**Kick-off: three-axis gantry robot for assembly cells**

Our customer runs its own dispensing, inspection and pick-and-place cells, and its own fitters repair them. It wants a three-axis linear gantry robot that they can keep running with hand tools and a small stock of spares. We plan 300 a year, built to order.

**Work.** The tool travels 640 mm left to right, 250 mm front to back and 220 mm vertically. Payload is 3 kg including the tool. Speed is 1,000 mm/s on both horizontal axes and 500 mm/s vertically. It must return to a point within 0.2 mm.

**Fit.** The robot bolts to the customer's frame from below with M5 screws. At every position it stays within 1,250 mm width and 600 mm depth, 500 mm above the mounting face and 60 mm below it. Two people lift it in, so it weighs under 30 kg. Existing tools fix with six M5 screws: two rows 38 mm apart, 28.5 mm pitch.

**Supply.** Motor drives and the stop circuit are in the customer's cabinet, which gives 48 V DC at up to 400 W, and 24 V DC for small loads. The robot must unplug from it.

**Conditions.** Dry, indoors, two shifts. Loose screws and trimmings fall over the machine; nothing 5 mm across or larger may reach the guides. Guides should last 5,000 km.

**Faults.** A power cut must not drop the tool. An axis that overruns at full speed must be stopped within the machine. A worn drive element should be changed within an hour.

**Cost.** Aim for €2,400 to make, assembled and tested.

**Our means.** We have general machining, fabrication, printing and assembly in house. Regular suppliers cover castings, forgings, mouldings, extrusions, sheet work, gears, heat treatment, finishing and standard automation parts.

**Design reasoning**

**What the moves demand**

The hardest axis is front to back (Y), because it carries the other two. I estimate 14.7 kg of moving machine plus 3 kg of payload, so 17.7 kg. With ramps of 4.2 m/s², reaching and leaving 1,000 mm/s takes 2 × 1²/(2 × 4.2) = 0.238 m, which just fits in 250 mm. The force is 17.7 × 4.2 = 74 N, or about 80 N with the motor's rotor. Left to right (X) moves about 8.9 kg and needs about 41 N. The vertical axis (Z) lifts 3.4 kg: 33 N of weight and about 51 N when accelerating upward.

**Four modules from one section**

Two base modules carry a beam, and the beam carries an upright column. All four share one 55 × 62 mm profile and the same end housings, which keeps tooling and the spares list short.

The height limit settles the column. It is 490 mm long. If its body rose and fell by 220 mm, it would sweep 710 mm, and only 560 mm is allowed. So the body stays at one height and a small tool table runs on its front.

Each profile is stroke plus slider plus 44 mm for two 20 mm buffers and 2 mm of overrun at each end. With 76 mm sliders the bases are 250 + 76 + 44 = 370 mm, and 520 mm over their ends. The beam's 176 mm slider would make them 620 mm, too deep.

The column hangs between the bases. It is 71 mm wide over its side plates, and each base reaches 35.5 mm inward from its centre. With 640 mm of travel that makes 782 mm; 800 mm between centres leaves 9 mm at each end.

**Belts, and why the pulleys are large**

A 16 mm screw with 16 mm lead would have to turn at 3,750 rpm for 1,000 mm/s, above its whirling speed of roughly 3,000 rpm over 0.8 m. A toothed belt has no such limit and costs less. I use a 20 mm HTD 5M belt with steel cords.

The upper run lies in the profile's slot and the return run passes through a closed cavity below the rail. From the rib under the rail to the slider's belt floor is 34 mm. A 20-tooth pulley separates the runs by only 31 mm; 32 teeth give 50 mm. One turn is then 160 mm.

The belt also covers the 25 mm slot, leaving 2.5 mm at each side, or 4 mm if it runs against one flange.

**Motors and gearing**

Closed-loop servos would serve, but the cost aim points to open-loop NEMA 23 steppers. At the speed limit they give about 0.8 N m. Driving the pulley directly, even their low-speed peak of about 2 N m is only 2/0.0255 = 78 N, too little for Y. A bought 3:1 planetary gearbox at 95% gives 0.8 × 3 × 0.95/0.0255 = 90 N. That covers all three axes, though at full speed Y has only 10 N left for friction. At low speed X and Y reach a peak of about 220 N, which puts 220 × 0.0255 = 5.6 N m on a gearbox rated at 12 N m.

The Z motor has a 0.6 N m power-off brake in its rear cap. It holds 0.6 × 3/0.0255 = 71 N against 33 N.

One motor drives both bases through a 12 mm link shaft and two 7 N m couplings. A second motor and drive would cost more and could rack the beam if one lost steps. The shaft twists: at 80 N, with half going across, the far side lags by about 0.1 mm, plus what the couplings' soft inserts give, until the axis settles.

**Guides under an overhung column**

Each module has one 15 mm rail with two ball blocks. Bases and column take short MGN15C blocks. The column's belt runs 82 mm ahead of the beam's, so its weight twists the beam's guide. There I use longer MGN15H blocks, 117 mm apart: their length resists roll, and their spacing resists the turning moments when X accelerates. At rest the roll is about 87 N × 0.1 m = 9 N m.

**Pieces and processes**

A year's gantries use 300 × 1.94 m = 582 m of profile, enough for an extrusion die in 6063-T6. Slots for nuts, screw ports and the return cavity come with the section; only the rail seat, holes and nut gates are machined. Housings and sliders are also extruded, then milled where bearings, blocks or tables locate.

End plates, side plates, caps, tables and tension sliders are milled from 6061-T6, because at these numbers casting tools would be hard to pay back. Flat covers are laser cut from 5052. Pulley shafts and idler axles are turned from C45, the link shaft from stainless 303. Cable supports are laser-cut S355, bent where needed.

The belt tension is 200 N. With the 220 N peak, a pulley's supports see at most 2 × 200 + 220 = 620 N. Each drive shaft runs in two sealed 6901 bearings, 310 N each. Idlers sit on an axle in two sliders, which jack screws set up to 3 mm either way from the middle.

Both belt ends lie in a toothed plate in the carriage, six teeth each, under one clamp.

**Leads through two chains**

The column's leads pass through a 29-link chain on the beam, round the X drive and into a 12-link chain beside the right base. Five sockets sit in the rear wall of that chain's tray, and the Y motor has its own on the left base. Every lead that runs through a chain is tied at both of its ends. Three magnetic switches home the axes.

**Building and repairing it**

Nuts, switch and rail go into the profile first, then the slider with its blocks. Housings, shafts and idlers follow, then belt, clamp and table, and last the gearbox, motor and covers. The bases are set parallel with the link shaft between them. The beam goes on dowelled brackets, and the column on a dowelled cross plate.

To change a belt, the fitter removes what the table carries, then the table, clamp and end covers, frees the locking and jack screws and threads a new length. Dowels return the table to its place. Blocks are greased through plugged holes in the profiles.

**Check against the brief**

- *Travel and tool pattern:* met, 640 × 250 × 220 mm, with the six M5 threads as asked.
- *Payload and speed:* the forces suffice by calculation before friction, with little to spare on Y; to be tested. If friction there exceeds 10 N, the motor or the ramps must change. Y holds full speed for only about 12 mm.
- *Return within 0.2 mm:* to be tested. Gearbox backlash of 8 arcmin is 0.06 mm at the belt. A full step is 0.27 mm, so the drives in the customer's cabinet must microstep, which it has yet to confirm.
- *Room:* met, about 1,090 × 520 mm, 438 mm above the mounting face and 52 mm below.
- *Mass:* met by estimate: adding up the pieces gives 24.4 kg, more than the first guess of 22 kg. To be weighed.
- *Frame and cabinet:* met. M5 nuts enter the bases' bottom slots, and all six leads unplug; the earth wire comes off its stud with a spanner. The frame must carry the bases between their end housings, which reach 5 mm lower.
- *Power:* rated force at full speed on all axes is 90 + 90 + 45 = 225 W, leaving 175 W for losses; to be tested.
- *Falling parts:* met for a 5 mm ball, with about 4 mm at the widest gap. Missed for flat pieces: a thin washer could still enter on edge. Before release the gaps beside the belt must be closed in every slot; the seals' drag comes off Y's 10 N, so it has to be measured.
- *Power cut:* met by calculation, 71 N against 33 N.
- *Overrun:* to be tested on X and Z; missed on Y, where two buffers share ½ × 17.7 × 1² = 8.9 J. I estimate that such a crash brings the beam's blocks to or past their static roll rating of 147 N m, so that guide must be checked afterwards. The column hangs on those blocks alone, so before release Y's stop must be made gentle enough to leave them the static margin their maker asks for shocks. That takes a longer stopping distance and so longer bases, because the grease nipples meet the end plate once the buffers are squeezed by about 8 mm. The stop and the bases' length have to be worked out together. On X, 2 mm of overrun and an estimated 6 mm of squeeze leave only 1 mm between column and base. With the motor still pushing they could touch, so the buffer or the bases' spacing must first be settled by calculation.
- *Guide life of 5,000 km:* to be tested. The estimate for the beam's blocks is 11,000 km; the shorter blocks of the bases and the column still need one.
- *Drive element changed in an hour:* to be tested. The base belts are the doubtful ones, since the beam must come off first. If they take longer, their clamps must be made reachable with the beam in place. The drive bearings are pressed on their shafts, so the trial must also show that hand tools can change them.
- *€2,400:* not costed; parts, assembly and testing must be priced before release. The shared section, steppers, single Y motor and catalogue drive parts serve it.

One more point needs a trial. At the front end of Y, the 12-link chain has little slack, and a gentler stop lets the beam run further. The chain must still reach with that stop pressed fully in, so its length and the room for its loop have to be worked out together with the stop. None of these changes is in the model yet: it still has open gaps beside the belts, the 20 mm buffers on Y and the 12-link chain with little slack.

design.py (build123d, millimetres) builds the pieces and their assembly, and ends with product, the parts list, where each made piece names the folder of its shop programs. Its other words: bodies: what moves as one, the first standing still; joins: how the copies of a body hold; joints: a tree, each at 0 in the pose drawn; stops: copies that meet at the end of a range; loops: pins that close a linkage; couples: gears, screws, belts and cables; cables: drawn only; order: each copy with the way it comes from, and how far; show: about six seconds of the product at work; stands: false if it is held, hung or bolted down; mounted: what a wall, door or bench holds; yearly: how many are made in a year; spec: the ratings, loads, sizes and flows of such a product; drives: what moves each axis; tools: tool points with their payload. Part 1 of 3:

FILE: design.py
"""Three-axis belt gantry: two base modules (Y), a beam (X) and a column (Z), all of one section."""

import math
from collections import defaultdict
from typing import NamedTuple

from build123d import *


# A module's own axes: X along it toward the drive end, Y across, Z toward the belt from the housings' underside.

# Metric screws: pitch, clearance hole, counterbore
PITCH = {3: 0.5, 4: 0.7, 5: 0.8, 6: 1.0}
CLEAR = {3: 3.4, 4: 4.5, 5: 5.5}
COUNTERBORE = {3: 6.0, 4: 8.0, 5: 9.5}
HEAD_SUNK = {3: 3.6, 4: 4.2, 5: 5.2}
SINK_HEAD, SINK_D = 6.72, 6.8  # ISO 10642 M3
SINK_UNDER = (SINK_D - SINK_HEAD) / 2
LEAD_IN = 0.5
EDGE_R = 1.0

# Profile
WIDTH = 55.0
PROFILE_BOTTOM, PROFILE_TOP = 5.0, 67.0
WALL = 3.0
BELT_SLOT = 25.0  # the belt, and beside it room for the slider's cheeks
LIP_BOTTOM, LIP_OUT = 56.8, 21.0  # bulb under each lip, round its screw port
WEB_TOP, WEB_BOTTOM = 34.0, 30.5
SEAT_Z, SEAT_W = 32.0, 15.1  # seat of the 15 mm rail
RIB_W, RIB_BOTTOM = 19.0, 25.0
RETURN_W, CAVITY_W, CAVITY_STEP = 25.6, 38.4, 22.7  # closed cavity for the return run
PORT_Y, PORT_Z, PORT_SLIT, PORT_DEPTH = 17.2, (19.0, 60.5), 1.9, 11.0  # M4 screw ports
SIDE_SLOT_Z, SIDE_MOUTH, SIDE_LIP, SIDE_ROOM, SIDE_DEPTH = 28.0, 4.4, 1.8, 7.4, 6.6  # takes square nuts M4, 7 x 7 x 3.2
FOOT_SLOT_Y, FOOT_MOUTH, FOOT_LIP, FOOT_ROOM, FOOT_DEPTH = 19.0, 5.4, 2.0, 8.4, 9.0  # takes DIN 557 M5 nuts
TOE_Z, TOE_W, TOE_DEPTH = 13.0, 3.5, 2.2  # groove for toe clamps
DIE_R = 0.4
SKIM = 0.5  # stock on a face that is milled true
GREASE_D, GREASE_Z, BUNG_D, BUNG_RIM, BUNG_RIM_T = 8.0, 45.0, 8.3, 11.0, 0.8  # plugged hole in a side wall; each guide block's nipple is driven to it
NUT_GATE, NUT_GATE_DEPTH, NUT_GATE_AT = (14.0, 9.0, 2.2), 2.6, 20.0  # lets the nuts for the user's frame into a base's bottom slots

# End of a module
HOUSING_H, HOUSING_L = 72.0, 64.0
ROOM_W, ROOM_H, ROOM_R = 42.0, 62.0, 4.0
END_PLATE_T, COVER_T = 8.0, 3.0
CORNER_PITCH, CORNER_THREAD = (47.0, 62.0), 10.0
PILOT_W, PILOT_H, PILOT_T, PILOT_R = 48.6, 22.4, 2.0, 3.0  # enters the profile's channel
WINDOW_W, WINDOW_H, WINDOW_OFF, WINDOW_R = 24.0, 6.0, 24.5, 2.2  # belt windows
AXIS_Z = 39.0
AXIS_OUT = END_PLATE_T + HOUSING_L / 2
PLATE, PLATE_T, PLATE_R = 57.0, 8.0, 1.5
PLATE_HOLES = [(-23, 16), (23, 16), (16, -23), (-16, -23)]
LOCK_PITCH, LOCK_L = 24.0, 6.0
SPIGOT_D, SPIGOT_BORE, SPIGOT_DEPTH, CAP_HOLE = 23.8, 20.0, 2.0, 13.0  # a cap's spigot stops a bearing's outer ring and clears the inner one

# Belt and pulleys: HTD 5M
BELT_PITCH, BELT_W, BELT_BACK = 5.0, 20.0, 1.5
TEETH, PITCH_LINE, GROOVE_R, GROOVE_DEPTH, GROOVE_MOUTH = 32, 0.57, 1.55, 2.2, 3.4
TRAVEL_A_TURN = TEETH * BELT_PITCH
PULLEY_R = round(TRAVEL_A_TURN / (2 * math.pi) - PITCH_LINE, 1)
FACE_W, FLANGE_D, FLANGE_T, FLANGE_FLARE, PULLEY_BORE = 23.0, 54.0, 1.0, 0.5, 15.0
PULLEY_W = FACE_W + 2 * FLANGE_T
IDLER_RING_D, IDLER_GAP, IDLER_BOSS_D = 17.1, 0.3, 16.0  # inner rings of the idler's own bearings, and the boss that bears on them
BEARING_D, BEARING_W, INNER_RING_D, OUTER_RING_BORE = 24.0, 6.0, 15.8, 16.4  # 6901-2RS C3
BEARING_SEAT, RECESS_D, RECESS_T = 24.01, 38.15, 1.8  # H7, a slip fit for the standing rings; the recess centres a NEMA 23 pilot
BEARING_AT = WIDTH / 2 - RECESS_T - BEARING_W  # the shaft floats 0.2 each way between pilot and spigot
SHAFT_D, SHAFT_SHORT, SHAFT_LONG, SHAFT_COLLAR, SHOULDER_L = 12.0, 26.5, 48.0, 18.0, 1.0
JOURNAL_D, SHAFT_END_D, PULLEY_SEAT = 12.01, 11.99, 14.99  # ground m5 in the bearings, h6 in gearbox, coupling and pulley
UNDERCUT_W, UNDERCUT_T = 1.1, 0.2  # run-out for the wheel at each ground shoulder
KEY_W, KEY_L, KEY_SUNK = {"Pulley": 5.0, "Gearbox": 4.0}, {"Pulley": 20.0, "Gearbox": 14.0}, {"Pulley": 3.0, "Gearbox": 2.5}  # DIN 6885
KEY_AT, KEY_TIGHT, KEY_OVER = {"Pulley": 0.0, "Gearbox": 38.0}, 0.02, 0.3  # P9 in the shaft
KEY_FLOOR = {"Pulley": PULLEY_BORE / 2 - KEY_SUNK["Pulley"], "Gearbox": SHAFT_D / 2 - KEY_SUNK["Gearbox"]}
KEY_SCREW_L = 10.0  # presses on the pulley's key and takes up its play
AXLE_D, AXLE_L = 11.97, 54.0
TENSION_L, TENSION_H, TENSION_T, TENSION_BOSS, TENSION_R = 36.0, 17.8, 14.8, 1.1, 3.5
TENSION_SLOT = (42.0, 18.0)
JACK_Y, JACK_L = 17.2, 55.0

# Guide: MGN15 rail with two blocks, size C; on the beam, which the column overhangs, size H and far apart
RAIL_W, RAIL_H, RAIL_PITCH, RAIL_SUNK = 15.0, 10.0, 40.0, 4.5
BLOCK_W, BLOCK_TOP, BLOCK_GAP, BLOCK_THREAD = 32.0, 16.0, 4.0, 4.0
BLOCK_L, BLOCK_HOLES, BLOCK_PITCH = {"C": 42.1, "H": 58.8}, {"C": (20.0, 25.0), "H": (25.0, 25.0)}, {"C": 42.5, "H": 117.0}
RACE_Z, RACE_R = 7.0, 1.5
RAIL_SPARE = {"C": 110.0, "H": 200.0}  # keeps both blocks on the rail when a buffer is squeezed
NIPPLE_W, NIPPLE_L, NIPPLE_STUD, NIPPLE_REACH, NIPPLE_D = 5.0, 6.0, 3.5, 9.0, 4.0  # elbow grease nipple in each block's outer end

# End stops: a buffer takes the 5 J of a loaded axis that overruns at full speed, in 6 mm and with 1.7 kN
BUFFER_D, BUFFER_L, BUFFER_Z, BUFFER_SEAT, BUFFER_STUD = 12.0, 20.0, 54.5, 13.0, 8.0
OVERRUN = 2.0  # from the end of the stroke to the buffer

# Carriage
TABLE_L, TABLE_T, TABLE_Z = 76.0, 12.0, 67.5
TABLE_TOP = TABLE_Z + TABLE_T
ROW_PITCH, TOOL_PITCH, MOUNT_PITCH, FIXING_PITCH = 38.0, 28.5, 31.5, 28.5
RELIEF_W, RELIEF_T = 21.0, 0.4
SLIDER_Z = SEAT_Z + BLOCK_TOP
WING_W, WING_T, NECK_W, CHANNEL_W = 46.0, 4.5, 24.0, 20.4
SOLE_T, SKIRT_IN, SKIRT_H, SOLE_UNDER_HEAD = 8.0, 34.0, 13.0, 4.5
LEDGE_H, SEAT_SPARE, TAIL_T = 3.0, 0.5, 10.0  # reference edge for the blocks; a long slider's ends, which run under the lips
MAGNET_D, MAGNET_T, MAGNET_Z, MAGNET_HOLE = 10.0, 5.0, -6.5, 10.1  # 12 mT at the switch
GRIP_L, GRIP_T, GRIP_TEETH, GRIP_GROOVE, GRIP_MOUTH, GRIP_SCREWS = 70.0, 5.0, 6, 3.0, 3.6, 10.0  # toothed plate
GRIP_Z = AXIS_Z + PULLEY_R - GRIP_T
CLAMP_W, CLAMP_HEAD, CLAMP_CAP_T = 27.0, 4.0, 3.0
CLAMP_L, CLAMP_Z = TABLE_L - 2 * CLAMP_CAP_T, AXIS_Z + PULLEY_R + BELT_BACK
CLAMP_BACK_W, CLAMP_PLAY = 26.0, 0.4  # the clamp seats on the wings and clears the table
NIP, NIP_RIB_L, NIP_RIB_W, NIP_RIB_H, NIP_RIB_PITCH = 0.25, 66.0, 2.0, 0.5, 10.0  # two ribs under the clamp press this far into the belt's back
EAR_PITCH, EAR_R, EAR_BLEND, EAR_POCKET = (43.0, 28.0), 4.2, 2.1, 10.0  # two screws over each belt end
DOWEL_D, DOWEL_X, DOWEL_DOWN, DOWEL_LONG, DOWEL_SHORT = 4.0, 7.0, 4.0, 16.0, 8.0  # pin slider, table and what it carries
DOWEL_TIGHT, DOWEL_SLIP = -0.02, 0.03  # reamed holes, over the pin's size
PLAY = 0.2

# Motor: NEMA 23 face
MOTOR, MOTOR_STACK, MOTOR_L, MOTOR_FLANGE, MOTOR_CORNER = 57.0, 56.0, 95.0, 5.0, 11.0
MOTOR_HOLES, MOTOR_PILOT, MOTOR_PILOT_T = 47.14, 38.1, 1.6
MOTOR_SHAFT_D, MOTOR_SHAFT_L, ROTOR_D, MOTOR_END = 8.0, 21.0, 35.0, 13.0
OUTLET_W, OUTLET_T, OUTLET_L, OUTLET_AT, OUTLET_TAPER = 22.0, 8.0, 16.0, 77.0, 2.0
OUTLET_FOOT, OUTLET_FOOT_T, OUTLET_SCREWS, OUTLET_HEAD = 32.0, 1.5, 27.0, 4.0
INLET_W, INLET_T, INLET_DEPTH, INLET_OUT, INLET_TIGHT = 16.0, 5.0, 8.0, 4.0, 0.06  # socket in the outlet, and the lead's plug
BRAKE_STACK_L, BRAKE_D, BRAKE_T, DISC_D, DISC_T, BRAKE_GAP = 76.0, 48.0, 11.0, 40.0, 2.8, 0.2  # the Z motor is shorter inside, with a brake in its rear cap

# Planetary gearbox: a NEMA 23 face at each end, a clamp for the motor's shaft and a hollow, keyed output
GEARBOX_L = 48.0
GEAR_RATIO, CHAMBER_D, CHAMBER_AT, CARRIER_TOP, SUN_D, SUN_AT, GEAR_COLLAR_AT, GEAR_PLAY = 3, 34.0, 6.0, 30.0, 18.0, 23.0, 35.0, 0.05
GEAR_SCREW_L = 60.0  # through the motor's flange and the gearbox

# Couplings of the link shaft
COUPLING_D, COUPLING_L, HUB_L = 30.0, 35.0, 11.0
JAW_BORE, JAW_ANGLE, PINCH_AT, PINCH_SEAT, PINCH_TILT, SLIT = 14.0, 56.0, 10.2, 3.0, 25.0, 1.0

# Gantry
BASE_Z = 47.0  # the column hangs this far below the bases, which the user bolts to a frame
BASE_PITCH = 800.0
END_L = END_PLATE_T + HOUSING_L + COVER_T
BASE_L, Y_STROKE = 370.0, 250.0
BEAM_L, COLUMN_L = 860.0, 340.0
X_STROKE, Z_STROKE = 640.0, 220.0
SLIDER_L = {"C": TABLE_L, "H": BEAM_L - X_STROKE - 2 * (OVERRUN + BUFFER_L)}  # the long one stops the column short of the bases
COLUMN_Z = END_L + COLUMN_L / 2
X_AT, Y_AT, Z_AT = 35.0, 300.0, COLUMN_Z + 88.0
BRACKET_L, BRACKET_H, BRACKET_W, BRACKET_T = 80.0, 75.0, 59.0, 8.0
BRACKET_SCREWS = 40.0
LEAD_HOLE_D, LEAD_HOLE_PITCH, LEAD_HOLE_Z = 10.0, 23.0, 67.5
GROMMET_D, GROMMET_BORE, GROMMET_RIM, GROMMET_RIM_T = 10.3, 8.0, 13.0, 1.5
CROSS_H, CROSS_T = 58.0, 8.0
CROSS_SCREWS = 40.0
SQUARE_PIN_D, SQUARE_PIN_L, SQUARE_PIN_PITCH = 5.0, 12.0, 44.0  # dowels that hold the column square and bear its weight
BEAM_Z = BASE_Z + TABLE_TOP + BRACKET_T + WIDTH / 2
BEAM_TOP = BEAM_Z + WIDTH / 2
BEAM_BACK = Y_AT - TABLE_L / 2 + BRACKET_L - BRACKET_T
COLUMN_BACK = BEAM_BACK + PROFILE_BOTTOM - TABLE_TOP - CROSS_T
BEAM_SLOT_Y = BEAM_BACK + PROFILE_BOTTOM - SIDE_SLOT_Z
LINK_COUPLING_AT = SHAFT_LONG - HUB_L
LINK_L = BASE_PITCH - 2 * (LINK_COUPLING_AT + COUPLING_L - HUB_L)

# Drag chains, 15 x 30
CHAIN_PITCH, CHAIN_W, CHAIN_H, CHAIN_R, CHAIN_BEND = 32.0, 39.0, 21.0, 38.0, 54.0
CHEEK_T, LID_T, BAR_L, PIN_D, CHAIN_PLAY = 2.2, 2.2, 10.0, 6.0, 0.15
LID_PANEL = (5.0, 11.0, 0.4)  # sunk into the outside of each link
END_LINK_L, END_TAIL, END_FLOOR, END_TIP, END_HOLES, END_ROWS = 32.0, 40.0, 4.0, 10.0, (25.0, 35.0), 16.0
LANES = (-11.0, -3.5, 3.5, 11.0)  # across a chain; an end link has a tooth on each, to which a lead is tied
TOOTH_W, TOOTH_T, TOOTH_L, TOOTH_TOP = 2.6, 2.0, 8.5, -2.5
TIE_AT, TIE_W, TIE_T, TIE_HEAD = 16.0, 2.5, 1.0, 4.0
X_CHAIN_Y, X_CHAIN_FIXED, X_CHAIN_MOVING, X_LINKS = BEAM_SLOT_Y - END_ROWS / 2, 361.0, (4.0, BASE_Z + 264.0), 29
Y_CHAIN_X, Y_CHAIN_FIXED, Y_CHAIN_MOVING, Y_CHAIN_NOSE, Y_LINKS = 458.0, 320.0, 222.0, 55.0, 12

# Sheet pieces
SHEET_T, SHELF_T, BEND_R, CORNER_R = 2.5, 4.0, 4.0, 3.0
TRAY_W, TRAY_Z, TRAY_FRONT, TRAY_BACK, TRAY_LIP = 57.0, 12.0, 88.0, 500.0, 12.0
TRAY_FLANGE, TRAY_FLANGE_END, TRAY_LIP_ENDS, TRAY_SCREWS = 22.0, 366.0, (443.0, 480.0), (110.0, 230.0, 350.0)  # the flange ends short of the home switch
EARTH_AT, EARTH_L = (30.0, 480.0), 10.0  # earth stud under the tray
TRAY_NECK, PANEL_SIDES, PANEL_FOOT, PANEL_H = (10.0, 50.0), (10.0, 94.0), 17.0, 66.0  # rear wall of the tray
SHELF_LEFT, SHELF_RIGHT, SHELF_FRONT, SHELF_BACK, SHELF_KNEE = 409.0, 495.0, 228.0, 320.0, (438.0, 266.0)
SHELF_SCREWS = (416.0, 425.0)
POST_W, POST_REACH, POST_H, POST_SCREWS = 52.0, 73.0, 40.0, 10.0
HOLDER_FACE, HOLDER_FOOT, HOLDER_H, HOLDER_AT, HOLDER_SCREWS = 36.0, 34.0, 24.0, (362.0, 16.0), (14.0, 26.0)  # socket bracket
CLINCH_HOLE, CLINCH_D, CLINCH_H, CLINCH_SHANK = 5.4, 7.9, 2.0, 0.9

# Leads, their plugs and the panel sockets: M12 for motors, M8 for switches
PLUG_D, PLUG_POLES = {"Motor": 12.0, "Switch": 8.0}, {"Motor": 8, "Switch": 3}
PLUG_BODY, PLUG_L = {"Motor": 20.0, "Switch": 13.0}, {"Motor": 50.0, "Switch": 40.0}  # across the ring, and beyond the socket
PANEL_PLACES = {"Motor": [(37.0, 52.0), (71.0, 52.0)], "Switch": [(28.0, 23.0), (54.0, 23.0), (80.0, 23.0)]}  # 13 of room for fingers round each ring
SOCKET_COLLAR, SOCKET_FRONT, SOCKET_REAR, SOCKET_FLAT, SOCKET_WALL, SOCKET_DEPTH = 2.5, 12.5, 14.0, 0.8, 1.8, 8.0
PLUG_RING, PLUG_THREAD, PLUG_GRIP, POLE_D, POLE_KEY = 14.0, 6.0, 12.0, 1.0, 1.2
SWITCH_L, SWITCH_W, SWITCH_T, SWITCH_R, SWITCH_SCREW, SWITCH_SCREW_L = 22.0, 6.4, 3.0, 0.8, 7.0, 5.0  # rolls in through a side slot's mouth
LEAD_D, LEAD_BEND = {"Motor": 5.0, "Switch": 2.6}, 3.5  # the bend radius is in diameters
CLIP_BORE, CLIP_W, CLIP_T, CLIP_REACH = {"Bundle": 9.0, "Lead": 5.0}, 9.0, 1.0, 10.0  # P-clips
CLIP_PITCH, SHELF_CLIP_X = 46.0, 485.0  # their threads in the back of a drive housing, and one on the shelf
LEAD_RIGHT, LEAD_RISE, LEAD_FRONT, LEAD_LOOP = 516.0, 510.0, 262.0, 366.0  # way round the X drive, and out of the grommet
LEAD_RUN, LEAD_STEP = 12.0, 40.0  # straight run at an end, length of a side step
X_LANES = {("z", "Motor"): LANES[1], ("z", "Switch"): LANES[2]}
Y_LANES = {("x", "Motor"): LANES[0], ("z", "Motor"): LANES[1], ("x", "Switch"): LANES[2], ("z", "Switch"): LANES[3]}
BUNDLE = {("z", "Motor"): (0.0, 1.8), ("x", "Switch"): (-1.5, -2.2), ("z", "Switch"): (1.5, -2.2)}  # outward and upward from the middle of a clip

UP = (Align.CENTER, Align.CENTER, Align.MIN)
DOWN = (Align.CENTER, Align.CENTER, Align.MAX)
AHEAD = (Align.MIN, Align.CENTER, Align.MIN)
ON_BASE = (Align.CENTER, Align.MIN)


def grid(dx, dy, cx=0.0, cy=0.0):
    """Four places round a centre."""
    return [(cx - dx / 2, cy - dy / 2), (cx + dx / 2, cy - dy / 2), (cx + dx / 2, cy + dy / 2), (cx - dx / 2, cy + dy / 2)]


def both_sides(half):
    """A whole outline from its right half."""
    return half + [(-x, y) for x, y in reversed(half)]


def core(size):
    return round(size - PITCH[size], 1)


def sink(d, depth):
    """A flat-bottomed hole down from the current locations."""
    Cylinder(d / 2, depth, align=DOWN, mode=Mode.SUBTRACT)


def blind_thread(size, depth):
    sink(size, depth)
    sink(core(size), depth + 3 * PITCH[size])


def counterbored(size, through, sunk=None):
    sink(CLEAR[size], through)
    sink(COUNTERBORE[size], sunk or HEAD_SUNK[size])


def mouth(d, lead=LEAD_IN):
    """The 90 degree lead-in or countersink of a hole."""
    Cone(d / 2, d / 2 + lead, lead, align=DOWN, mode=Mode.SUBTRACT)


def countersunk(through):
    sink(CLEAR[3], through)
    mouth(CLEAR[3], (SINK_D - CLEAR[3]) / 2)


def underside(z=0.0):
    return Plane.XY.offset(z).rotated((0, 180, 0))


def from_below(places, z=0.0):
    return [Pos(x, y, z) * Rot(180, 0, 0) for x, y in places]


CORNERS = grid(*CORNER_PITCH, cy=HOUSING_H / 2)
PORTS = [(side * PORT_Y, z) for z in PORT_Z for side in (-1, 1)]
WINDOWS = [(0, AXIS_Z - WINDOW_OFF), (0, AXIS_Z + WINDOW_OFF)]
PILOT_AT = (0, (WEB_TOP + LIP_BOTTOM) / 2)
FIXINGS = grid(FIXING_PITCH, ROW_PITCH)
MOUNTS = [(k * MOUNT_PITCH, side * ROW_PITCH / 2) for k in (-1, 0, 1) for side in (-1, 1)]
BRACKET_MOUNTS, CROSS_MOUNTS = MOUNTS[:4], MOUNTS[:2] + MOUNTS[4:]
DOWELS = [(side * DOWEL_X, -side * ROW_PITCH / 2) for side in (-1, 1)]
TOOL_HOLES = [(k * TOOL_PITCH, side * ROW_PITCH / 2) for k in (-1, 0, 1) for side in (-1, 1)]
BLOCK_SCREWS = {size: [spot for side in (-1, 1) for spot in grid(*BLOCK_HOLES[size], cx=side * pitch / 2)] for size, pitch in BLOCK_PITCH.items()}
GRIP_HOLES = [(0, -GRIP_SCREWS / 2), (0, GRIP_SCREWS / 2)]
EARS = grid(*EAR_PITCH)
GRIP_GROOVES = [side * (GRIP_L / 2 - BELT_PITCH * (k + 0.5)) for side in (-1, 1) for k in range(GRIP_TEETH)]
LOCKS = [(-LOCK_PITCH / 2, 0), (LOCK_PITCH / 2, 0)]
FLANGE_HOLES = grid(MOTOR_HOLES, MOTOR_HOLES)
CLIP_HOLES = [(0, (HOUSING_L + side * CLIP_PITCH) / 2) for side in (-1, 1)]
UPRIGHT_X = BEAM_BACK - Y_AT
UPRIGHT_HOLES = grid(BRACKET_SCREWS, 2 * FOOT_SLOT_Y, cy=BRACKET_T + WIDTH / 2)
UPRIGHT_CLIP = (0, BRACKET_T + WIDTH / 2)
LEAD_HOLES = [(-LEAD_HOLE_PITCH / 2, LEAD_HOLE_Z), (LEAD_HOLE_PITCH / 2, LEAD_HOLE_Z)]
CROSS_HOLES = grid(2 * FOOT_SLOT_Y, CROSS_SCREWS)
SQUARE_PINS = [(0, side * SQUARE_PIN_PITCH / 2) for side in (-1, 1)]
COLUMN_PINS = [(BEAM_Z - COLUMN_Z + y, x) for x, y in SQUARE_PINS]
TRAY_X = BASE_PITCH / 2 + WIDTH / 2
TRAY_NUTS = [(Y_CHAIN_X - TRAY_X + side * END_ROWS / 2, Y_CHAIN_FIXED + END_HOLES[0] - TRAY_FRONT) for side in (-1, 1)]
TRAY_EARTH = (EARTH_AT[0], EARTH_AT[1] - TRAY_FRONT)
SHELF_NUTS = [(Y_CHAIN_X + side * END_ROWS / 2 - SHELF_LEFT, Y_CHAIN_MOVING + END_HOLES[0] - SHELF_FRONT) for side in (-1, 1)]
SHELF_CLIP = (SHELF_CLIP_X - SHELF_LEFT, LEAD_FRONT - CLIP_REACH - SHELF_FRONT)
SHELF_HOLES = [(x - SHELF_LEFT, BEAM_SLOT_Y - SHELF_FRONT) for x in SHELF_SCREWS]
POST_NUTS = [(X_CHAIN_MOVING[0] + END_HOLES[0] - X_AT, X_CHAIN_Y - COLUMN_BACK + side * END_ROWS / 2) for side in (-1, 1)]
HOLDER_SOCKET = HOLDER_FACE - HOLDER_H / 2


def rail_length(stroke, size):
    return stroke + RAIL_SPARE[size]


def rail_holes(stroke, size):
    count = int((rail_length(stroke, size) - 2 * COUNTERBORE[3]) // RAIL_PITCH) + 1
    return [RAIL_PITCH * (k - (count - 1) / 2) for k in range(count)]


# ---------------------------------------------------------------- made pieces


def profile_section(seat_stock=0.0):
    """The extrusion, with stock left in the rail seat if asked for."""
    half, inner = WIDTH / 2, WIDTH / 2 - WALL
    seat, seat_z = SEAT_W / 2 - seat_stock, SEAT_Z + seat_stock
    with BuildSketch() as section:
        with Locations((0, PROFILE_BOTTOM)):
            Rectangle(WIDTH, PROFILE_TOP - PROFILE_BOTTOM, align=ON_BASE)
        fillet(section.vertices(), EDGE_R)
        channel = [(inner, WEB_TOP), (inner, PROFILE_TOP - WALL), (LIP_OUT, PROFILE_TOP - WALL), (LIP_OUT, LIP_BOTTOM), (BELT_SLOT / 2, LIP_BOTTOM), (BELT_SLOT / 2, HOUSING_H)]
        cavity = [(RETURN_W / 2, PROFILE_BOTTOM + WALL), (RETURN_W / 2, CAVITY_STEP), (CAVITY_W / 2, CAVITY_STEP), (CAVITY_W / 2, WEB_BOTTOM), (RIB_W / 2, WEB_BOTTOM), (RIB_W / 2, RIB_BOTTOM)]
        for outline in (channel, cavity):
            Polygon(*both_sides(outline), align=None, mode=Mode.SUBTRACT)
        for side in (-1, 1):
            with Locations((side * FOOT_SLOT_Y, PROFILE_BOTTOM)):
                Rectangle(FOOT_MOUTH, 2 * FOOT_LIP, mode=Mode.SUBTRACT)
                with Locations((0, FOOT_LIP)):
                    Rectangle(FOOT_ROOM, FOOT_DEPTH - FOOT_LIP, align=ON_BASE, mode=Mode.SUBTRACT)
            with Locations((side * half, SIDE_SLOT_Z)):
                Rectangle(2 * SIDE_DEPTH, SIDE_MOUTH, mode=Mode.SUBTRACT)
                with Locations((-side * (SIDE_LIP + SIDE_DEPTH) / 2, 0)):
                    Rectangle(SIDE_DEPTH - SIDE_LIP, SIDE_ROOM, mode=Mode.SUBTRACT)
            with Locations((side * half, TOE_Z)):
                Rectangle(2 * TOE_DEPTH, TOE_W, mode=Mode.SUBTRACT)
        rounded = [v for arc in section.edges().filter_by(GeomType.CIRCLE) for v in arc.vertices()]
        fillet([v for v in section.vertices() if all(v.distance_to(r) > 0.01 for r in rounded)], DIE_R)
        with Locations((0, seat_z)):
            Rectangle(2 * seat, RAIL_H, align=ON_BASE, mode=Mode.SUBTRACT)
        with Locations(*PORTS):
            Circle(core(4) / 2, mode=Mode.SUBTRACT)
        for (y, z), opens_to in zip(PORTS, (CAVITY_STEP + 1, CAVITY_STEP + 1, LIP_BOTTOM - 1, LIP_BOTTOM - 1)):
            with Locations((y, (z + opens_to) / 2)):
                Rectangle(PORT_SLIT, abs(opens_to - z), mode=Mode.SUBTRACT)
    return section.sketch


def profile_ends(length):
    return [Plane((side * length / 2, 0, 0), (0, side, 0), (side, 0, 0)) for side in (-1, 1)]


GREASE_HOLE = Plane((0, -WIDTH / 2, GREASE_Z), (1, 0, 0), (0, -1, 0))


def profile(length, stroke, size):
    with BuildPart() as part:
        extrude(Plane.YZ * profile_section(), length / 2, both=True)
        with Locations(*profile_ends(length)), Locations(*PORTS):
            sink(4, PORT_DEPTH)
        with Locations(*[(x, 0, SEAT_Z) for x in rail_holes(stroke, size)]):
            sink(3, SEAT_Z - RIB_BOTTOM)
        with Locations(GREASE_HOLE):
            sink(GREASE_D, WALL)
    return part.part


NUT_GATES = grid(BASE_L - 2 * NUT_GATE_AT, 2 * FOOT_SLOT_Y)


def make_base_profile():
    with BuildPart() as part:
        add(profile(BASE_L, Y_STROKE, "C"))
        with BuildSketch(Plane.XY.offset(PROFILE_BOTTOM)), Locations(*NUT_GATES):
            RectangleRounded(*NUT_GATE)
        extrude(amount=NUT_GATE_DEPTH, mode=Mode.SUBTRACT)
    return part.part


def make_beam_profile():
    return profile(BEAM_L, X_STROKE, "H")


def make_column_profile():
    with BuildPart() as part:
        add(profile(COLUMN_L, Z_STROKE, "C"))
        with Locations(*from_below(COLUMN_PINS, PROFILE_BOTTOM)):
            sink(SQUARE_PIN_D + DOWEL_SLIP, WALL)
            mouth(SQUARE_PIN_D + DOWEL_SLIP, DIE_R)
    return part.part


def make_end_plate():
    with BuildPart() as part:
        with BuildSketch():
            RectangleRounded(WIDTH, HOUSING_H, EDGE_R, align=ON_BASE)
            with Locations(*WINDOWS):
                RectangleRounded(WINDOW_W, WINDOW_H, WINDOW_R, mode=Mode.SUBTRACT)
        extrude(amount=END_PLATE_T)
        with BuildSketch():
            with Locations(PILOT_AT):
                RectangleRounded(PILOT_W, PILOT_H, PILOT_R)
        extrude(amount=-PILOT_T)
        chamfer(part.edges().group_by(Axis.Z)[0], LEAD_IN)
        with Locations((0, 0, END_PLATE_T)), Locations(*PORTS):
            counterbored(4, END_PLATE_T)
        with Locations(underside()), Locations(*CORNERS):
            countersunk(END_PLATE_T)
        with Locations(underside(-PILOT_T)), Locations((0, BUFFER_Z)):
            sink(BUFFER_SEAT, PILOT_T)
            sink(4, PILOT_T + END_PLATE_T)
    return part.part


def housing_section(stock=0.0):
    """The extrusion, with stock on both sides if asked for."""
    with BuildSketch() as section:
        with Locations((0, HOUSING_H / 2)):
            RectangleRounded(WIDTH + 2 * stock, HOUSING_H, EDGE_R + stock)
            RectangleRounded(ROOM_W, ROOM_H, ROOM_R, mode=Mode.SUBTRACT)
    return section.sketch


HOUSING_SIDES = [Plane((side * WIDTH / 2, AXIS_Z, HOUSING_L / 2), (0, 0, -side), (side, 0, 0)) for side in (-1, 1)]
HOUSING_WALL = (WIDTH - ROOM_W) / 2
HOUSING_BACK = Plane.XZ


def housing_body(side_holes):
    with BuildPart() as part:
        extrude(housing_section(), HOUSING_L)
        with Locations(underside(), Plane.XY.offset(HOUSING_L)), Locations(*CORNERS):
            blind_thread(3, CORNER_THREAD)
        with Locations(*HOUSING_SIDES), Locations(*side_holes):
            sink(4, HOUSING_WALL + 2 * PITCH[4])
    return part.part


def make_drive_housing():
    with BuildPart() as part:
        add(housing_body(FLANGE_HOLES))
        with Locations(*HOUSING_SIDES):
            sink(BEARING_SEAT, HOUSING_WALL)
            mouth(BEARING_SEAT)
        with Locations(HOUSING_SIDES[1]):
            sink(RECESS_D, RECESS_T)
            mouth(RECESS_D, DIE_R)
        with Locations(HOUSING_SIDES[1].offset(-RECESS_T)):
            mouth(BEARING_SEAT, DIE_R)
        with Locations(HOUSING_BACK), Locations(*CLIP_HOLES):
            sink(4, (HOUSING_H - ROOM_H) / 2)
    return part.part


def make_idler_housing():
    with BuildPart() as part:
        add(housing_body(PLATE_HOLES))
        with BuildSketch(*HOUSING_SIDES):
            RectangleRounded(*TENSION_SLOT, TENSION_R)
        extrude(amount=-HOUSING_WALL, mode=Mode.SUBTRACT)
    return part.part


def make_end_cover():
    with BuildPart() as part:
        with BuildSketch():
            RectangleRounded(WIDTH, HOUSING_H, EDGE_R, align=ON_BASE)
        extrude(amount=COVER_T)
        with Locations((0, 0, COVER_T)), Locations(*CORNERS):
            countersunk(COVER_T)
    return part.part


def plate_body(holes):
    """What side plates and caps share: the square and its four screws."""
    with BuildPart() as part:
        with BuildSketch():
            RectangleRounded(PLATE, PLATE, PLATE_R)
        extrude(amount=PLATE_T)
        with Locations((0, 0, PLATE_T)), Locations(*holes):
            counterbored(4, PLATE_T)
    return part.part


def make_side_plate():
    with BuildPart() as part:
        add(plate_body(PLATE_HOLES))
        with Locations((0, 0, PLATE_T)), Locations(*LOCKS):
            sink(6, PLATE_T)
    return part.part


def make_bearing_cap():
    with BuildPart() as part:
        add(plate_body(FLANGE_HOLES))
        Cylinder(SPIGOT_D / 2, MOTOR_PILOT_T, align=DOWN)
        chamfer(part.edges().sort_by(Axis.Z)[0], DIE_R)
        with Locations(underside(-MOTOR_PILOT_T)):
            sink(SPIGOT_BORE, SPIGOT_DEPTH)
    return part.part


def make_shaft_cap():
    with BuildPart() as part:
        add(make_bearing_cap())
        with Locations((0, 0, PLATE_T)):
            sink(CAP_HOLE, PLATE_T)
    return part.part


def ring(outside, bore, length):
    with BuildPart() as part:
        with BuildSketch():
            Circle(outside / 2)
            Circle(bore / 2, mode=Mode.SUBTRACT)
        extrude(amount=length)
    return part.part


def rod(d, start, end):
    with BuildPart() as part:
        with Locations((0, 0, start)):
            Cylinder(d / 2, end - start, align=UP)
        chamfer(part.edges().filter_by(GeomType.CIRCLE), LEAD_IN)
    return part.part


BEARING_OUT = BEARING_AT + BEARING_W
UNDERCUTS = [(JOURNAL_D, -BEARING_AT - UNDERCUT_W), (PULLEY_SEAT, PULLEY_W / 2 - UNDERCUT_W), (JOURNAL_D, BEARING_AT)]


def key_seat(kind, rise=0.0):
    return Plane((KEY_FLOOR[kind] + rise, 0, KEY_AT[kind]), (0, 1, 0), (1, 0, 0))


def pulley_shaft(tail):
    """Each bearing stops on a shoulder, and the pulley on the collar."""
    with BuildPart() as part:
        add(rod(SHAFT_END_D, -tail, SHAFT_LONG))
        Cylinder(JOURNAL_D / 2, 2 * BEARING_OUT)
        add(rod(PULLEY_SEAT, -BEARING_AT, BEARING_AT))
        with Locations((0, 0, PULLEY_W / 2)):
            Cylinder(SHAFT_COLLAR / 2, BEARING_AT - SHOULDER_L - PULLEY_W / 2, align=UP)
        for d, start in UNDERCUTS:
            with Locations((0, 0, start)):
                add(ring(SHAFT_COLLAR + 1, d - 2 * UNDERCUT_T, UNDERCUT_W), mode=Mode.SUBTRACT)
        for kind in KEY_W:
            with BuildSketch(key_seat(kind)):
                SlotOverall(KEY_L[kind], KEY_W[kind] - KEY_TIGHT, rotation=90)
            extrude(amount=KEY_W[kind], mode=Mode.SUBTRACT)
    return part.part


def make_drive_shaft():
    return pulley_shaft(SHAFT_SHORT)


def make_through_shaft():
    return pulley_shaft(SHAFT_LONG)


def make_link_shaft():
    return rod(SHAFT_D, -LINK_L / 2, LINK_L / 2)


def make_idler_axle():
    with BuildPart() as part:
        add(rod(AXLE_D, -AXLE_L / 2, AXLE_L / 2))
        with Locations(Plane.YZ.offset(SHAFT_D / 2)), Locations((0, -JACK_Y), (0, JACK_Y)):
            sink(CLEAR[4], SHAFT_D)
    return part.part


TENSION_ENDS = [Plane((side * TENSION_L / 2, 0, JACK_Y - PULLEY_W / 2), z_dir=(side, 0, 0)) for side in (1, -1)]


def make_tension_slider():
    with BuildPart() as part:
        Cylinder(IDLER_BOSS_D / 2, TENSION_BOSS, align=UP)
        with BuildSketch(Plane.XY.offset(TENSION_BOSS)):
            RectangleRounded(TENSION_L, TENSION_H, TENSION_R)
        extrude(amount=TENSION_T - TENSION_BOSS)
        with Locations((0, 0, TENSION_T)):
            sink(SHAFT_D, TENSION_T)
            mouth(SHAFT_D)
        with Locations(TENSION_ENDS[0]):
            sink(4, TENSION_L / 2)
        with Locations(TENSION_ENDS[1]):
            sink(CLEAR[4], TENSION_L / 2)
    return part.part


SLIDER_H = TABLE_Z + WING_T - SLIDER_Z
MAGNET_SEAT = Plane((0, -WING_W / 2, MAGNET_Z), (1, 0, 0), (0, -1, 0))


def slider_section(milled=True):
    """Sole and skirts for the guide blocks, two cheeks that rise past the belt, and wings for the table. Sole, reference edge and wings are milled."""
    floor, top, ledge = GRIP_Z - SLIDER_Z, SLIDER_H + SKIM, BLOCK_W / 2 - SKIM
    half = [(SKIRT_IN / 2, -SKIRT_H), (WING_W / 2, -SKIRT_H), (WING_W / 2, SOLE_T), (NECK_W / 2, SOLE_T), (NECK_W / 2, SLIDER_H - WING_T),
            (WING_W / 2, SLIDER_H - WING_T), (WING_W / 2, top), (CHANNEL_W / 2, top), (CHANNEL_W / 2, floor)]
    with BuildSketch() as section:
        Polygon(*both_sides(half), (-SKIRT_IN / 2, -SKIM), (ledge, -SKIM), (ledge, -LEDGE_H), (SKIRT_IN / 2, -LEDGE_H), align=None)
        fillet(section.vertices(), DIE_R)
        if milled:
            with Locations((BLOCK_W / 2, 0)):
                Rectangle(BLOCK_W + SEAT_SPARE, SKIRT_H, align=(Align.MAX, Align.MAX), mode=Mode.SUBTRACT)
            with Locations((0, SLIDER_H)):
                Rectangle(WIDTH, 2 * SKIM, align=ON_BASE, mode=Mode.SUBTRACT)
    return section.sketch


def slider_body(size):
    with BuildPart() as part:
        extrude(Plane.YZ * slider_section(), SLIDER_L[size] / 2, both=True)
        with Locations((0, 0, SLIDER_H)):
            with Locations(*BLOCK_SCREWS[size]):
                counterbored(3, SLIDER_H, SLIDER_H - SOLE_UNDER_HEAD)
            with Locations(*FIXINGS, *EARS):
                sink(3, WING_T)
            with Locations(*DOWELS):
                sink(DOWEL_D + DOWEL_SLIP, WING_T)
                mouth(DOWEL_D + DOWEL_SLIP, DIE_R)
            with Locations(*GRIP_HOLES):
                sink(3, SLIDER_H)
        with Locations(MAGNET_SEAT):
            sink(MAGNET_HOLE, MAGNET_T)
    return part.part


def make_slider():
    return slider_body("C")


def make_beam_slider():
    tail = (SLIDER_L["H"] - TABLE_L) / 2
    with BuildPart() as part:
        add(slider_body("H"))
        with Locations(*[(side * (TABLE_L + tail) / 2, 0, TAIL_T) for side in (-1, 1)]):
            Box(tail, WIDTH, SLIDER_H, align=UP, mode=Mode.SUBTRACT)
    return part.part


def make_toothed_plate():
    with BuildPart() as part:
        with BuildSketch(Plane.XZ):
            Rectangle(GRIP_L, GRIP_T, align=ON_BASE)
            with Locations(*[(x, GRIP_T) for x in GRIP_GROOVES]):
                SlotOverall(2 * GROOVE_DEPTH, GRIP_GROOVE, rotation=90, mode=Mode.SUBTRACT)
                RegularPolygon(GRIP_MOUTH / 2, 4, mode=Mode.SUBTRACT)
        extrude(amount=BELT_W / 2, both=True)
        chamfer(part.edges().filter_by(Axis.X).group_by(Axis.Z)[0], DIE_R)
        with Locations((0, 0, GRIP_T)), Locations(*GRIP_HOLES):
            countersunk(GRIP_T)
    return part.part


CLAMP_STEM = TABLE_Z + WING_T - CLAMP_Z
CLAMP_H = CLAMP_STEM + CLAMP_HEAD - CLAMP_PLAY
CLAMP_ENDS = [Plane((side * CLAMP_L / 2, 0, CLAMP_H / 2), (0, side, 0), (side, 0, 0)) for side in (-1, 1)]
CLAMP_THREAD = 7.0
NIP_RIBS = [(0, side * NIP_RIB_PITCH / 2) for side in (-1, 1)]


def clamp_outline():
    with BuildSketch() as outline:
        Rectangle(CLAMP_L, CLAMP_BACK_W)
        with Locations(*EARS):
            Circle(EAR_R)
        fillet([v for v in outline.vertices() if abs(abs(v.Y) - CLAMP_BACK_W / 2) < 0.01 and abs(v.X) < CLAMP_L / 2 - 1], EAR_BLEND)
    return outline.sketch


def make_belt_clamp():
    """Four screws seat it on the slider's wings; its ribs press six teeth of each belt end into the toothed plate."""
    with BuildPart() as part:
        with Locations((0, 0, CLAMP_STEM)):
            Box(CLAMP_L, BELT_W, CLAMP_STEM + NIP - NIP_RIB_H, align=DOWN)
        chamfer(part.edges().group_by(Axis.Z)[0], DIE_R)
        with BuildSketch(Plane.XY.offset(-NIP)), Locations(*NIP_RIBS):
            SlotOverall(NIP_RIB_L, NIP_RIB_W)
        extrude(amount=NIP_RIB_H)
        extrude(Pos(0, 0, CLAMP_STEM) * clamp_outline(), CLAMP_H - CLAMP_STEM)
        with Locations((0, 0, CLAMP_H)), Locations(*EARS):
            countersunk(CLAMP_H - CLAMP_STEM)
        with Locations(*CLAMP_ENDS):
            blind_thread(3, CLAMP_THREAD)
    return part.part


def clamp_cap_outline():
    with BuildSketch() as outline:
        with Locations((0, CLAMP_H / 2)):
            Rectangle(BELT_W, CLAMP_H - PLAY, align=(Align.CENTER, Align.MAX))
            Rectangle(CLAMP_W, CLAMP_H - CLAMP_STEM - CLAMP_PLAY, align=(Align.CENTER, Align.MAX))
        fillet(outline.vertices(), DIE_R)
    return outline.sketch


def make_clamp_cap():
    """Shuts the table's channel at each end."""
    with BuildPart() as part:
        extrude(clamp_cap_outline(), CLAMP_CAP_T)
        with Locations((0, 0, CLAMP_CAP_T)):
            countersunk(CLAMP_CAP_T)
    return part.part


def table_body():
    with BuildPart() as part:
        with BuildSketch(Plane.YZ):
            Rectangle(WIDTH, TABLE_T, align=ON_BASE)
            Rectangle(WING_W + 2 * PLAY, WING_T, align=ON_BASE, mode=Mode.SUBTRACT)
            Rectangle(CLAMP_W + 2 * PLAY, WING_T + CLAMP_HEAD, align=ON_BASE, mode=Mode.SUBTRACT)
            with Locations((0, TABLE_T)):
                Rectangle(RELIEF_W, 2 * RELIEF_T, mode=Mode.SUBTRACT)
        extrude(amount=TABLE_L / 2, both=True)
        with Locations(*from_below(EARS, WING_T)):
            sink(EAR_POCKET, CLAMP_HEAD)
        with Locations(*from_below(DOWELS, WING_T)):
            mouth(DOWEL_D + DOWEL_TIGHT, DIE_R)
        with Locations((0, 0, TABLE_T)), Locations(*FIXINGS):
            counterbored(3, TABLE_T - WING_T)
    return part.part


def make_carriage_table():
    with BuildPart() as part:
        add(table_body())
        with Locations((0, 0, TABLE_T)):
            with Locations(*MOUNTS):
                sink(4, TABLE_T - WING_T)
            with Locations(*DOWELS):
                sink(DOWEL_D + DOWEL_TIGHT, TABLE_T - WING_T)
    return part.part


BLIND_DOWEL = DOWEL_SHORT - DOWEL_DOWN + LEAD_IN


def make_tool_table():
    with BuildPart() as part:
        add(table_body())
        with Locations((0, 0, TABLE_T)), Locations(*TOOL_HOLES):
            sink(5, TABLE_T - WING_T)
        with Locations(*from_below(DOWELS, WING_T)):
            sink(DOWEL_D + DOWEL_TIGHT, BLIND_DOWEL)
            sink(DOWEL_D - PLAY, BLIND_DOWEL + LEAD_IN)
    return part.part


def table_fixings(thickness, screws):
    """Four screws and two dowels for a carriage table."""
    with Locations((0, 0, thickness)), Locations(*screws):
        counterbored(4, thickness)
    with Locations(*from_below(DOWELS)):
        sink(DOWEL_D + DOWEL_SLIP, thickness)
        mouth(DOWEL_D + DOWEL_SLIP, DIE_R)


def make_beam_bracket():
    """The foot is milled on both faces, and the upright's front square to it."""
    with BuildPart() as part:
        with BuildSketch(Plane.XZ), Locations((UPRIGHT_X + BRACKET_T, 0)):
            Rectangle(BRACKET_L, BRACKET_T, align=(Align.MAX, Align.MIN))
            Rectangle(BRACKET_T, BRACKET_H, align=(Align.MAX, Align.MIN))
        extrude(amount=BRACKET_W / 2, both=True)
        table_fixings(BRACKET_T, BRACKET_MOUNTS)
        with Locations(Plane.YZ.offset(UPRIGHT_X + BRACKET_T)):
            with Locations(*UPRIGHT_HOLES):
                sink(CLEAR[5], BRACKET_T)
            with Locations(*LEAD_HOLES):
                sink(LEAD_HOLE_D, BRACKET_T)
            with Locations(UPRIGHT_CLIP):
                sink(4, BRACKET_T)
    return part.part


def make_cross_plate():
    with BuildPart() as part:
        with BuildSketch():
            RectangleRounded(TABLE_L, CROSS_H, PLATE_R)
        extrude(amount=CROSS_T)
        table_fixings(CROSS_T, CROSS_MOUNTS)
        with Locations(underside()), Locations(*CROSS_HOLES):
            counterbored(5, CROSS_T)
        with Locations(*from_below(SQUARE_PINS)):
            sink(SQUARE_PIN_D + DOWEL_TIGHT, CROSS_T)
            mouth(SQUARE_PIN_D + DOWEL_TIGHT, DIE_R)
    return part.part


def angle_section(along_x, along_y):
    """A bent leg along each axis, the outside corner at the origin; a negative length turns it the other way."""
    sx, sy = math.copysign(SHEET_T, along_x), math.copysign(SHEET_T, along_y)
    with BuildSketch() as section:
        with BuildLine():
            Polyline((0, 0), (along_x, 0), (along_x, sy), (sx, sy), (sx, along_y), (0, along_y), close=True)
        make_face()
        fillet(section.vertices().sort_by_distance((0, 0, 0))[1], BEND_R)
        fillet(section.vertices().sort_by_distance((0, 0, 0))[0], BEND_R + SHEET_T)
    return section.sketch


def corner_edges(part):
    """The edges across a sheet, at the corners of its outline."""
    return part.edges().filter_by(GeomType.LINE).filter_by(lambda edge: abs(edge.length - SHEET_T) < 0.001)


def socket_section(kind, play=0.0):
    """A socket's barrel with its flat; with play, the hole that it goes into."""
    r = PLUG_D[kind] / 2 + play
    with BuildSketch() as section:
        Circle(r)
        with Locations((0, r - SOCKET_FLAT)):
            Rectangle(2 * r, r, align=ON_BASE, mode=Mode.SUBTRACT)
    return section.sketch


TRAY_L, TRAY_FLANGE_L, TRAY_SIDES = TRAY_BACK - TRAY_FRONT, TRAY_FLANGE_END - TRAY_FRONT, [y - TRAY_FRONT for y in TRAY_LIP_ENDS]
TRAY_HOLES = [(y - TRAY_FRONT, SIDE_SLOT_Z - TRAY_Z) for y in TRAY_SCREWS]
TRAY_PANEL = Plane((0, TRAY_L, 0), (-1, 0, 0), (0, 1, 0))
PANEL_HOLES = {kind: [(-x, z) for x, z in places] for kind, places in PANEL_PLACES.items()}


def make_chain_tray():
    with BuildPart() as part:
        extrude(Plane.XZ * angle_section(TRAY_W / 2, TRAY_FLANGE), TRAY_FLANGE_L, dir=(0, 1, 0))
        extrude(Plane.XZ * angle_section(TRAY_W / 2, TRAY_LIP), TRAY_SIDES[0], dir=(0, 1, 0))
        extrude(Plane.XZ * Pos(TRAY_W, 0) * angle_section(-TRAY_W / 2, TRAY_LIP), TRAY_SIDES[1], dir=(0, 1, 0))
        with Locations((TRAY_NECK[0], TRAY_SIDES[0], 0)):
            Box(TRAY_NECK[1] - TRAY_NECK[0], TRAY_L - PANEL_FOOT - TRAY_SIDES[0], SHEET_T, align=Align.MIN)
        extrude(Plane.YZ.offset(PANEL_SIDES[0]) * Pos(TRAY_L, 0) * angle_section(-PANEL_FOOT, PANEL_H), PANEL_SIDES[1] - PANEL_SIDES[0], dir=(1, 0, 0))
        fillet(corner_edges(part).filter_by_position(Axis.Z, TRAY_LIP - 1, PANEL_H + 1), CORNER_R)
        with Locations(Plane.YZ.offset(SHEET_T)), Locations(*TRAY_HOLES):
            sink(CLEAR[4], SHEET_T)
        with Locations((0, 0, SHEET_T)):
            with Locations(*TRAY_NUTS):
                sink(CLINCH_HOLE, SHEET_T)
            with Locations(TRAY_EARTH):
                sink(4, SHEET_T)
        for kind, places in PANEL_HOLES.items():
            for place in places:
                extrude(TRAY_PANEL * Pos(*place) * socket_section(kind, PLAY), -SHEET_T, mode=Mode.SUBTRACT)
    return part.part


def shelf_outline():
    corners = [(SHELF_LEFT, SHELF_FRONT), (SHELF_RIGHT, SHELF_FRONT), (SHELF_RIGHT, SHELF_KNEE[1]), SHELF_KNEE, (SHELF_KNEE[0], SHELF_BACK), (SHELF_LEFT, SHELF_BACK)]
    with BuildSketch() as flat:
        Polygon(*[(x - SHELF_LEFT, y - SHELF_FRONT) for x, y in corners], align=None)
        fillet(flat.vertices(), CORNER_R)
    return flat.sketch


def make_chain_shelf():
    with BuildPart() as part:
        extrude(shelf_outline(), SHELF_T)
        with Locations((0, 0, SHELF_T)):
            with Locations(*SHELF_HOLES):
                sink(CLEAR[4], SHELF_T)
            with Locations(*SHELF_NUTS, SHELF_CLIP):
                sink(CLINCH_HOLE, SHELF_T)
    return part.part


POST_LEG = Plane((0, SHEET_T, 0), (-1, 0, 0), (0, 1, 0))
POST_HOLES = [(side * FOOT_SLOT_Y, POST_SCREWS - POST_H) for side in (-1, 1)]

def make_chain_post():
    with BuildPart() as part:
        extrude(Plane.YZ * angle_section(POST_REACH, -POST_H), POST_W / 2, both=True)
        fillet(corner_edges(part), CORNER_R)
        with Locations(*POST_NUTS):
            sink(CLINCH_HOLE, SHEET_T)
        with Locations(POST_LEG), Locations(*POST_HOLES):
            sink(CLEAR[5], SHEET_T)
    return part.part


HOLDER_PANEL = Plane((HOLDER_SOCKET, 0, HOLDER_H / 2), (-1, 0, 0), (0, 1, 0))
HOLDER_HOLES = [(-y, SIDE_SLOT_Z - HOLDER_AT[1]) for y in HOLDER_SCREWS]


def make_socket_bracket():
    with BuildPart() as part:
        extrude(angle_section(HOLDER_FACE, -HOLDER_FOOT), HOLDER_H, dir=(0, 0, 1))
        fillet(corner_edges(part), CORNER_R)
        with Locations(Plane.YZ.offset(SHEET_T)), Locations(*HOLDER_HOLES):
            sink(CLEAR[4], SHEET_T)
        extrude(HOLDER_PANEL * socket_section("Motor", PLAY), -SHEET_T, mode=Mode.SUBTRACT)
    return part.part


# ---------------------------------------------------------------- bought pieces

SCREW_HEAD = {3: 5.5, 4: 7.0, 5: 8.5}
HEX_KEY = {2: 1.5, 3: 2.5, 4: 3.0, 5: 4.0}
BUTTON_D, BUTTON_H, COLLAR_D, COLLAR_T = 7.6, 2.2, 9.4, 0.8
SLOT_NUT = {4: (7.0, 7.0, 3.2), 5: (14.0, 8.0, 4.0)}
SLOT_FLOOR, LEAF_W, LEAF_T = {4: SIDE_DEPTH - SIDE_LIP, 5: FOOT_DEPTH - FOOT_LIP}, 0.9, 0.3


def hex_socket(across, top, depth):
    with BuildSketch(Plane.XY.offset(top)) as socket:
        RegularPolygon(across / 2, 6, major_radius=False)
    extrude(socket.sketch, -depth, mode=Mode.SUBTRACT)


def shank(size, length):
    tip = 0.12 * size
    Cylinder(size / 2, length - tip, align=DOWN)
    with Locations((0, 0, -length)):
        Cone(size / 2 - tip, size / 2, tip, align=UP)


def make_cap_screw(size, length):
    with BuildPart() as part:
        Cylinder(SCREW_HEAD[size] / 2, size, align=UP)
        chamfer(part.edges().sort_by(Axis.Z)[-1], 0.1 * size)
        shank(size, length)
        hex_socket(HEX_KEY[size], size, 0.55 * size)
    return part.part


def make_countersunk_screw(length):
    with BuildPart() as part:
        Cone(1.5, SINK_HEAD / 2, (SINK_HEAD - 3) / 2, align=DOWN)
        shank(3, length)
        hex_socket(2, 0, 1.3)
    return part.part


def make_button_screw(length):
    with BuildPart() as part:
        with BuildSketch(Plane.XZ):
            with BuildLine():
                Polyline((1.6, BUTTON_H), (0, BUTTON_H), (0, 0), (BUTTON_D / 2, 0), (BUTTON_D / 2, 0.3))
                RadiusArc((BUTTON_D / 2, 0.3), (1.6, BUTTON_H), -4)
            make_face()
        revolve(axis=Axis.Z)
        shank(4, length)
        hex_socket(2.5, BUTTON_H, 1.3)
    return part.part


def make_flanged_screw(length):
    with BuildPart() as part:
        add(make_button_screw(length))
        Cylinder(COLLAR_D / 2, COLLAR_T, align=UP)
    return part.part


def make_set_screw(size, length):
    with BuildPart() as part:
        shank(size, length)
        hex_socket(size / 2, 0, 0.39 * length)
    return part.part


def make_slot_nut(size):
    """Two bowed leaves press on the slot's floor, so that the nut stays where it is put."""
    length, across, thick = SLOT_NUT[size]
    foot, floor = length / 2 - LEAD_IN, -SLOT_FLOOR[size]
    with BuildPart() as part:
        Box(length, across, thick, align=DOWN)
        chamfer(part.edges().filter_by(Axis.Y).group_by(Axis.Z)[-1], 0.3)
        sink(size, thick)
        with BuildSketch(*[Plane.XZ.offset(side * (across - LEAF_W - PLAY * 2) / 2) for side in (-1, 1)]):
            for inset, mode in ((0, Mode.ADD), (LEAF_T, Mode.SUBTRACT)):
                Polygon((inset * 2 - foot, -thick), (-1, floor + inset), (1, floor + inset), (foot - inset * 2, -thick), align=None, mode=mode)
        extrude(amount=LEAF_W / 2, both=True)
    return part.part


def make_clinch_nut():
    with BuildPart() as part:
        Cylinder(CLINCH_D / 2, CLINCH_H, align=UP)
        Cylinder(CLINCH_HOLE / 2, CLINCH_SHANK, align=DOWN)
        Cylinder(2, 4 * CLINCH_H, mode=Mode.SUBTRACT)
    return part.part


def make_earth_stud():
    with BuildPart() as part:
        Cylinder(2, EARTH_L, align=UP)
        chamfer(part.edges().sort_by(Axis.Z)[-1], LEAD_IN)
    return part.part


def make_earth_nut():
    _, across, thick = SLOT_NUT[4]
    with BuildPart() as part:
        with BuildSketch():
            RegularPolygon(across / 2, 6, major_radius=False)
            Circle(2, mode=Mode.SUBTRACT)
        extrude(amount=thick)
    return part.part


def make_dowel(d, length):
    return rod(d, 0, length)


def make_magnet():
    with BuildPart() as part:
        Cylinder(MAGNET_D / 2, MAGNET_T, align=UP)
    return part.part


def make_bearing_inner():
    return ring(INNER_RING_D, SHAFT_D, BEARING_W)


def make_bearing_outer():
    return ring(BEARING_D, OUTER_RING_BORE, BEARING_W)


def make_key(kind):
    with BuildPart() as part:
        with BuildSketch():
            SlotOverall(KEY_L[kind], KEY_W[kind], rotation=90)
        extrude(amount=KEY_W[kind])
    return part.part


def keyway(kind, length):
    Box(KEY_FLOOR[kind] + KEY_W[kind] + KEY_OVER, KEY_W[kind], 2 * length, align=(Align.MIN, Align.CENTER, Align.CENTER), mode=Mode.SUBTRACT)


def pulley_body():
    """Cut teeth between two flanges, whose rims flare to lead the belt in."""
    root, inner, outer = PULLEY_R - GROOVE_DEPTH + GROOVE_R, FACE_W / 2, PULLEY_W / 2
    with BuildPart() as part:
        with BuildSketch():
            Circle(PULLEY_R)
            with PolarLocations(root, TEETH, 180 / TEETH):
                Circle(GROOVE_R, mode=Mode.SUBTRACT)
                Polygon((0, -GROOVE_R), (1, -GROOVE_MOUTH / 2), (1, GROOVE_MOUTH / 2), (0, GROOVE_R), align=None, mode=Mode.SUBTRACT)
        extrude(amount=inner, both=True)
        with BuildSketch(Plane.XZ):
            Polygon((0, inner), (PULLEY_R + PLAY, inner), (FLANGE_D / 2, inner + FLANGE_FLARE), (FLANGE_D / 2, outer + FLANGE_FLARE), (PULLEY_R + PLAY, outer), (0, outer), align=None)
            mirror(about=Plane.XZ)
        revolve(axis=Axis.Z)
    return part.part


def make_drive_pulley():
    with BuildPart() as part:
        add(pulley_body())
        Hole(PULLEY_BORE / 2)
        with Locations(Plane.XY.offset(PULLEY_W / 2), Plane.YX.offset(PULLEY_W / 2)):
            mouth(PULLEY_BORE)
        keyway("Pulley", PULLEY_W)
        with Locations(Plane.YZ.offset(PULLEY_R)):
            sink(5, PULLEY_R)
    return part.part


def make_idler_pulley():
    with BuildPart() as part:
        add(pulley_body())
        Hole(IDLER_RING_D / 2 + IDLER_GAP)
    return part.part


def make_idler_core():
    with BuildPart() as part:
        Cylinder(IDLER_RING_D / 2, PULLEY_W)
        Hole(SHAFT_D / 2)
    return part.part


def make_buffer():
    with BuildPart() as part:
        Cylinder(BUFFER_D / 2, BUFFER_L, align=UP)
        fillet(part.edges().sort_by(Axis.Z)[-1], 1.5)
        shank(4, BUFFER_STUD)
    return part.part


def make_grommet():
    with BuildPart() as part:
        Cylinder(GROMMET_RIM / 2, GROMMET_RIM_T, align=UP)
        Cylinder(GROMMET_D / 2, BRACKET_T, align=DOWN)
        Hole(GROMMET_BORE / 2)
    return part.part


def make_grease_plug():
    with BuildPart() as part:
        Cylinder(BUNG_RIM / 2, BUNG_RIM_T, align=UP)
        Cylinder(BUNG_D / 2, WALL, align=DOWN)
    return part.part


def make_grease_nipple():
    with BuildPart() as part:
        Box(NIPPLE_W, NIPPLE_W, NIPPLE_L, align=UP)
        shank(3, NIPPLE_STUD)
        with Locations(Plane((NIPPLE_REACH, 0, NIPPLE_L / 2), z_dir=(1, 0, 0))):
            Cylinder(NIPPLE_D / 2 - LEAD_IN, NIPPLE_REACH, align=DOWN)
            Cylinder(NIPPLE_D / 2, NIPPLE_D / 2, align=DOWN)
            sink(1, NIPPLE_REACH)
    return part.part


def clip_height(kind):
    """Of the middle of a P-clip's loop."""
    return CLIP_BORE[kind] / 2 + CLIP_T


def make_clip(kind):
    """Its screw stands at the origin, and its loop toward X."""
    with BuildPart() as part:
        with BuildSketch(Plane.XZ):
            with Locations((CLIP_REACH, 0)):
                Rectangle(CLIP_REACH + CLIP_W / 2, 2 * CLIP_T, align=(Align.MAX, Align.MIN))
            with Locations((CLIP_REACH, clip_height(kind))):
                Circle(clip_height(kind))
                Circle(CLIP_BORE[kind] / 2, mode=Mode.SUBTRACT)
        extrude(amount=CLIP_W / 2, both=True)
        Hole(CLEAR[4] / 2)
    return part.part


def tied_height(kind):
    """Of a lead's middle, where it lies on an end link's tooth."""
    return TOOTH_TOP + LEAD_D[kind] / 2
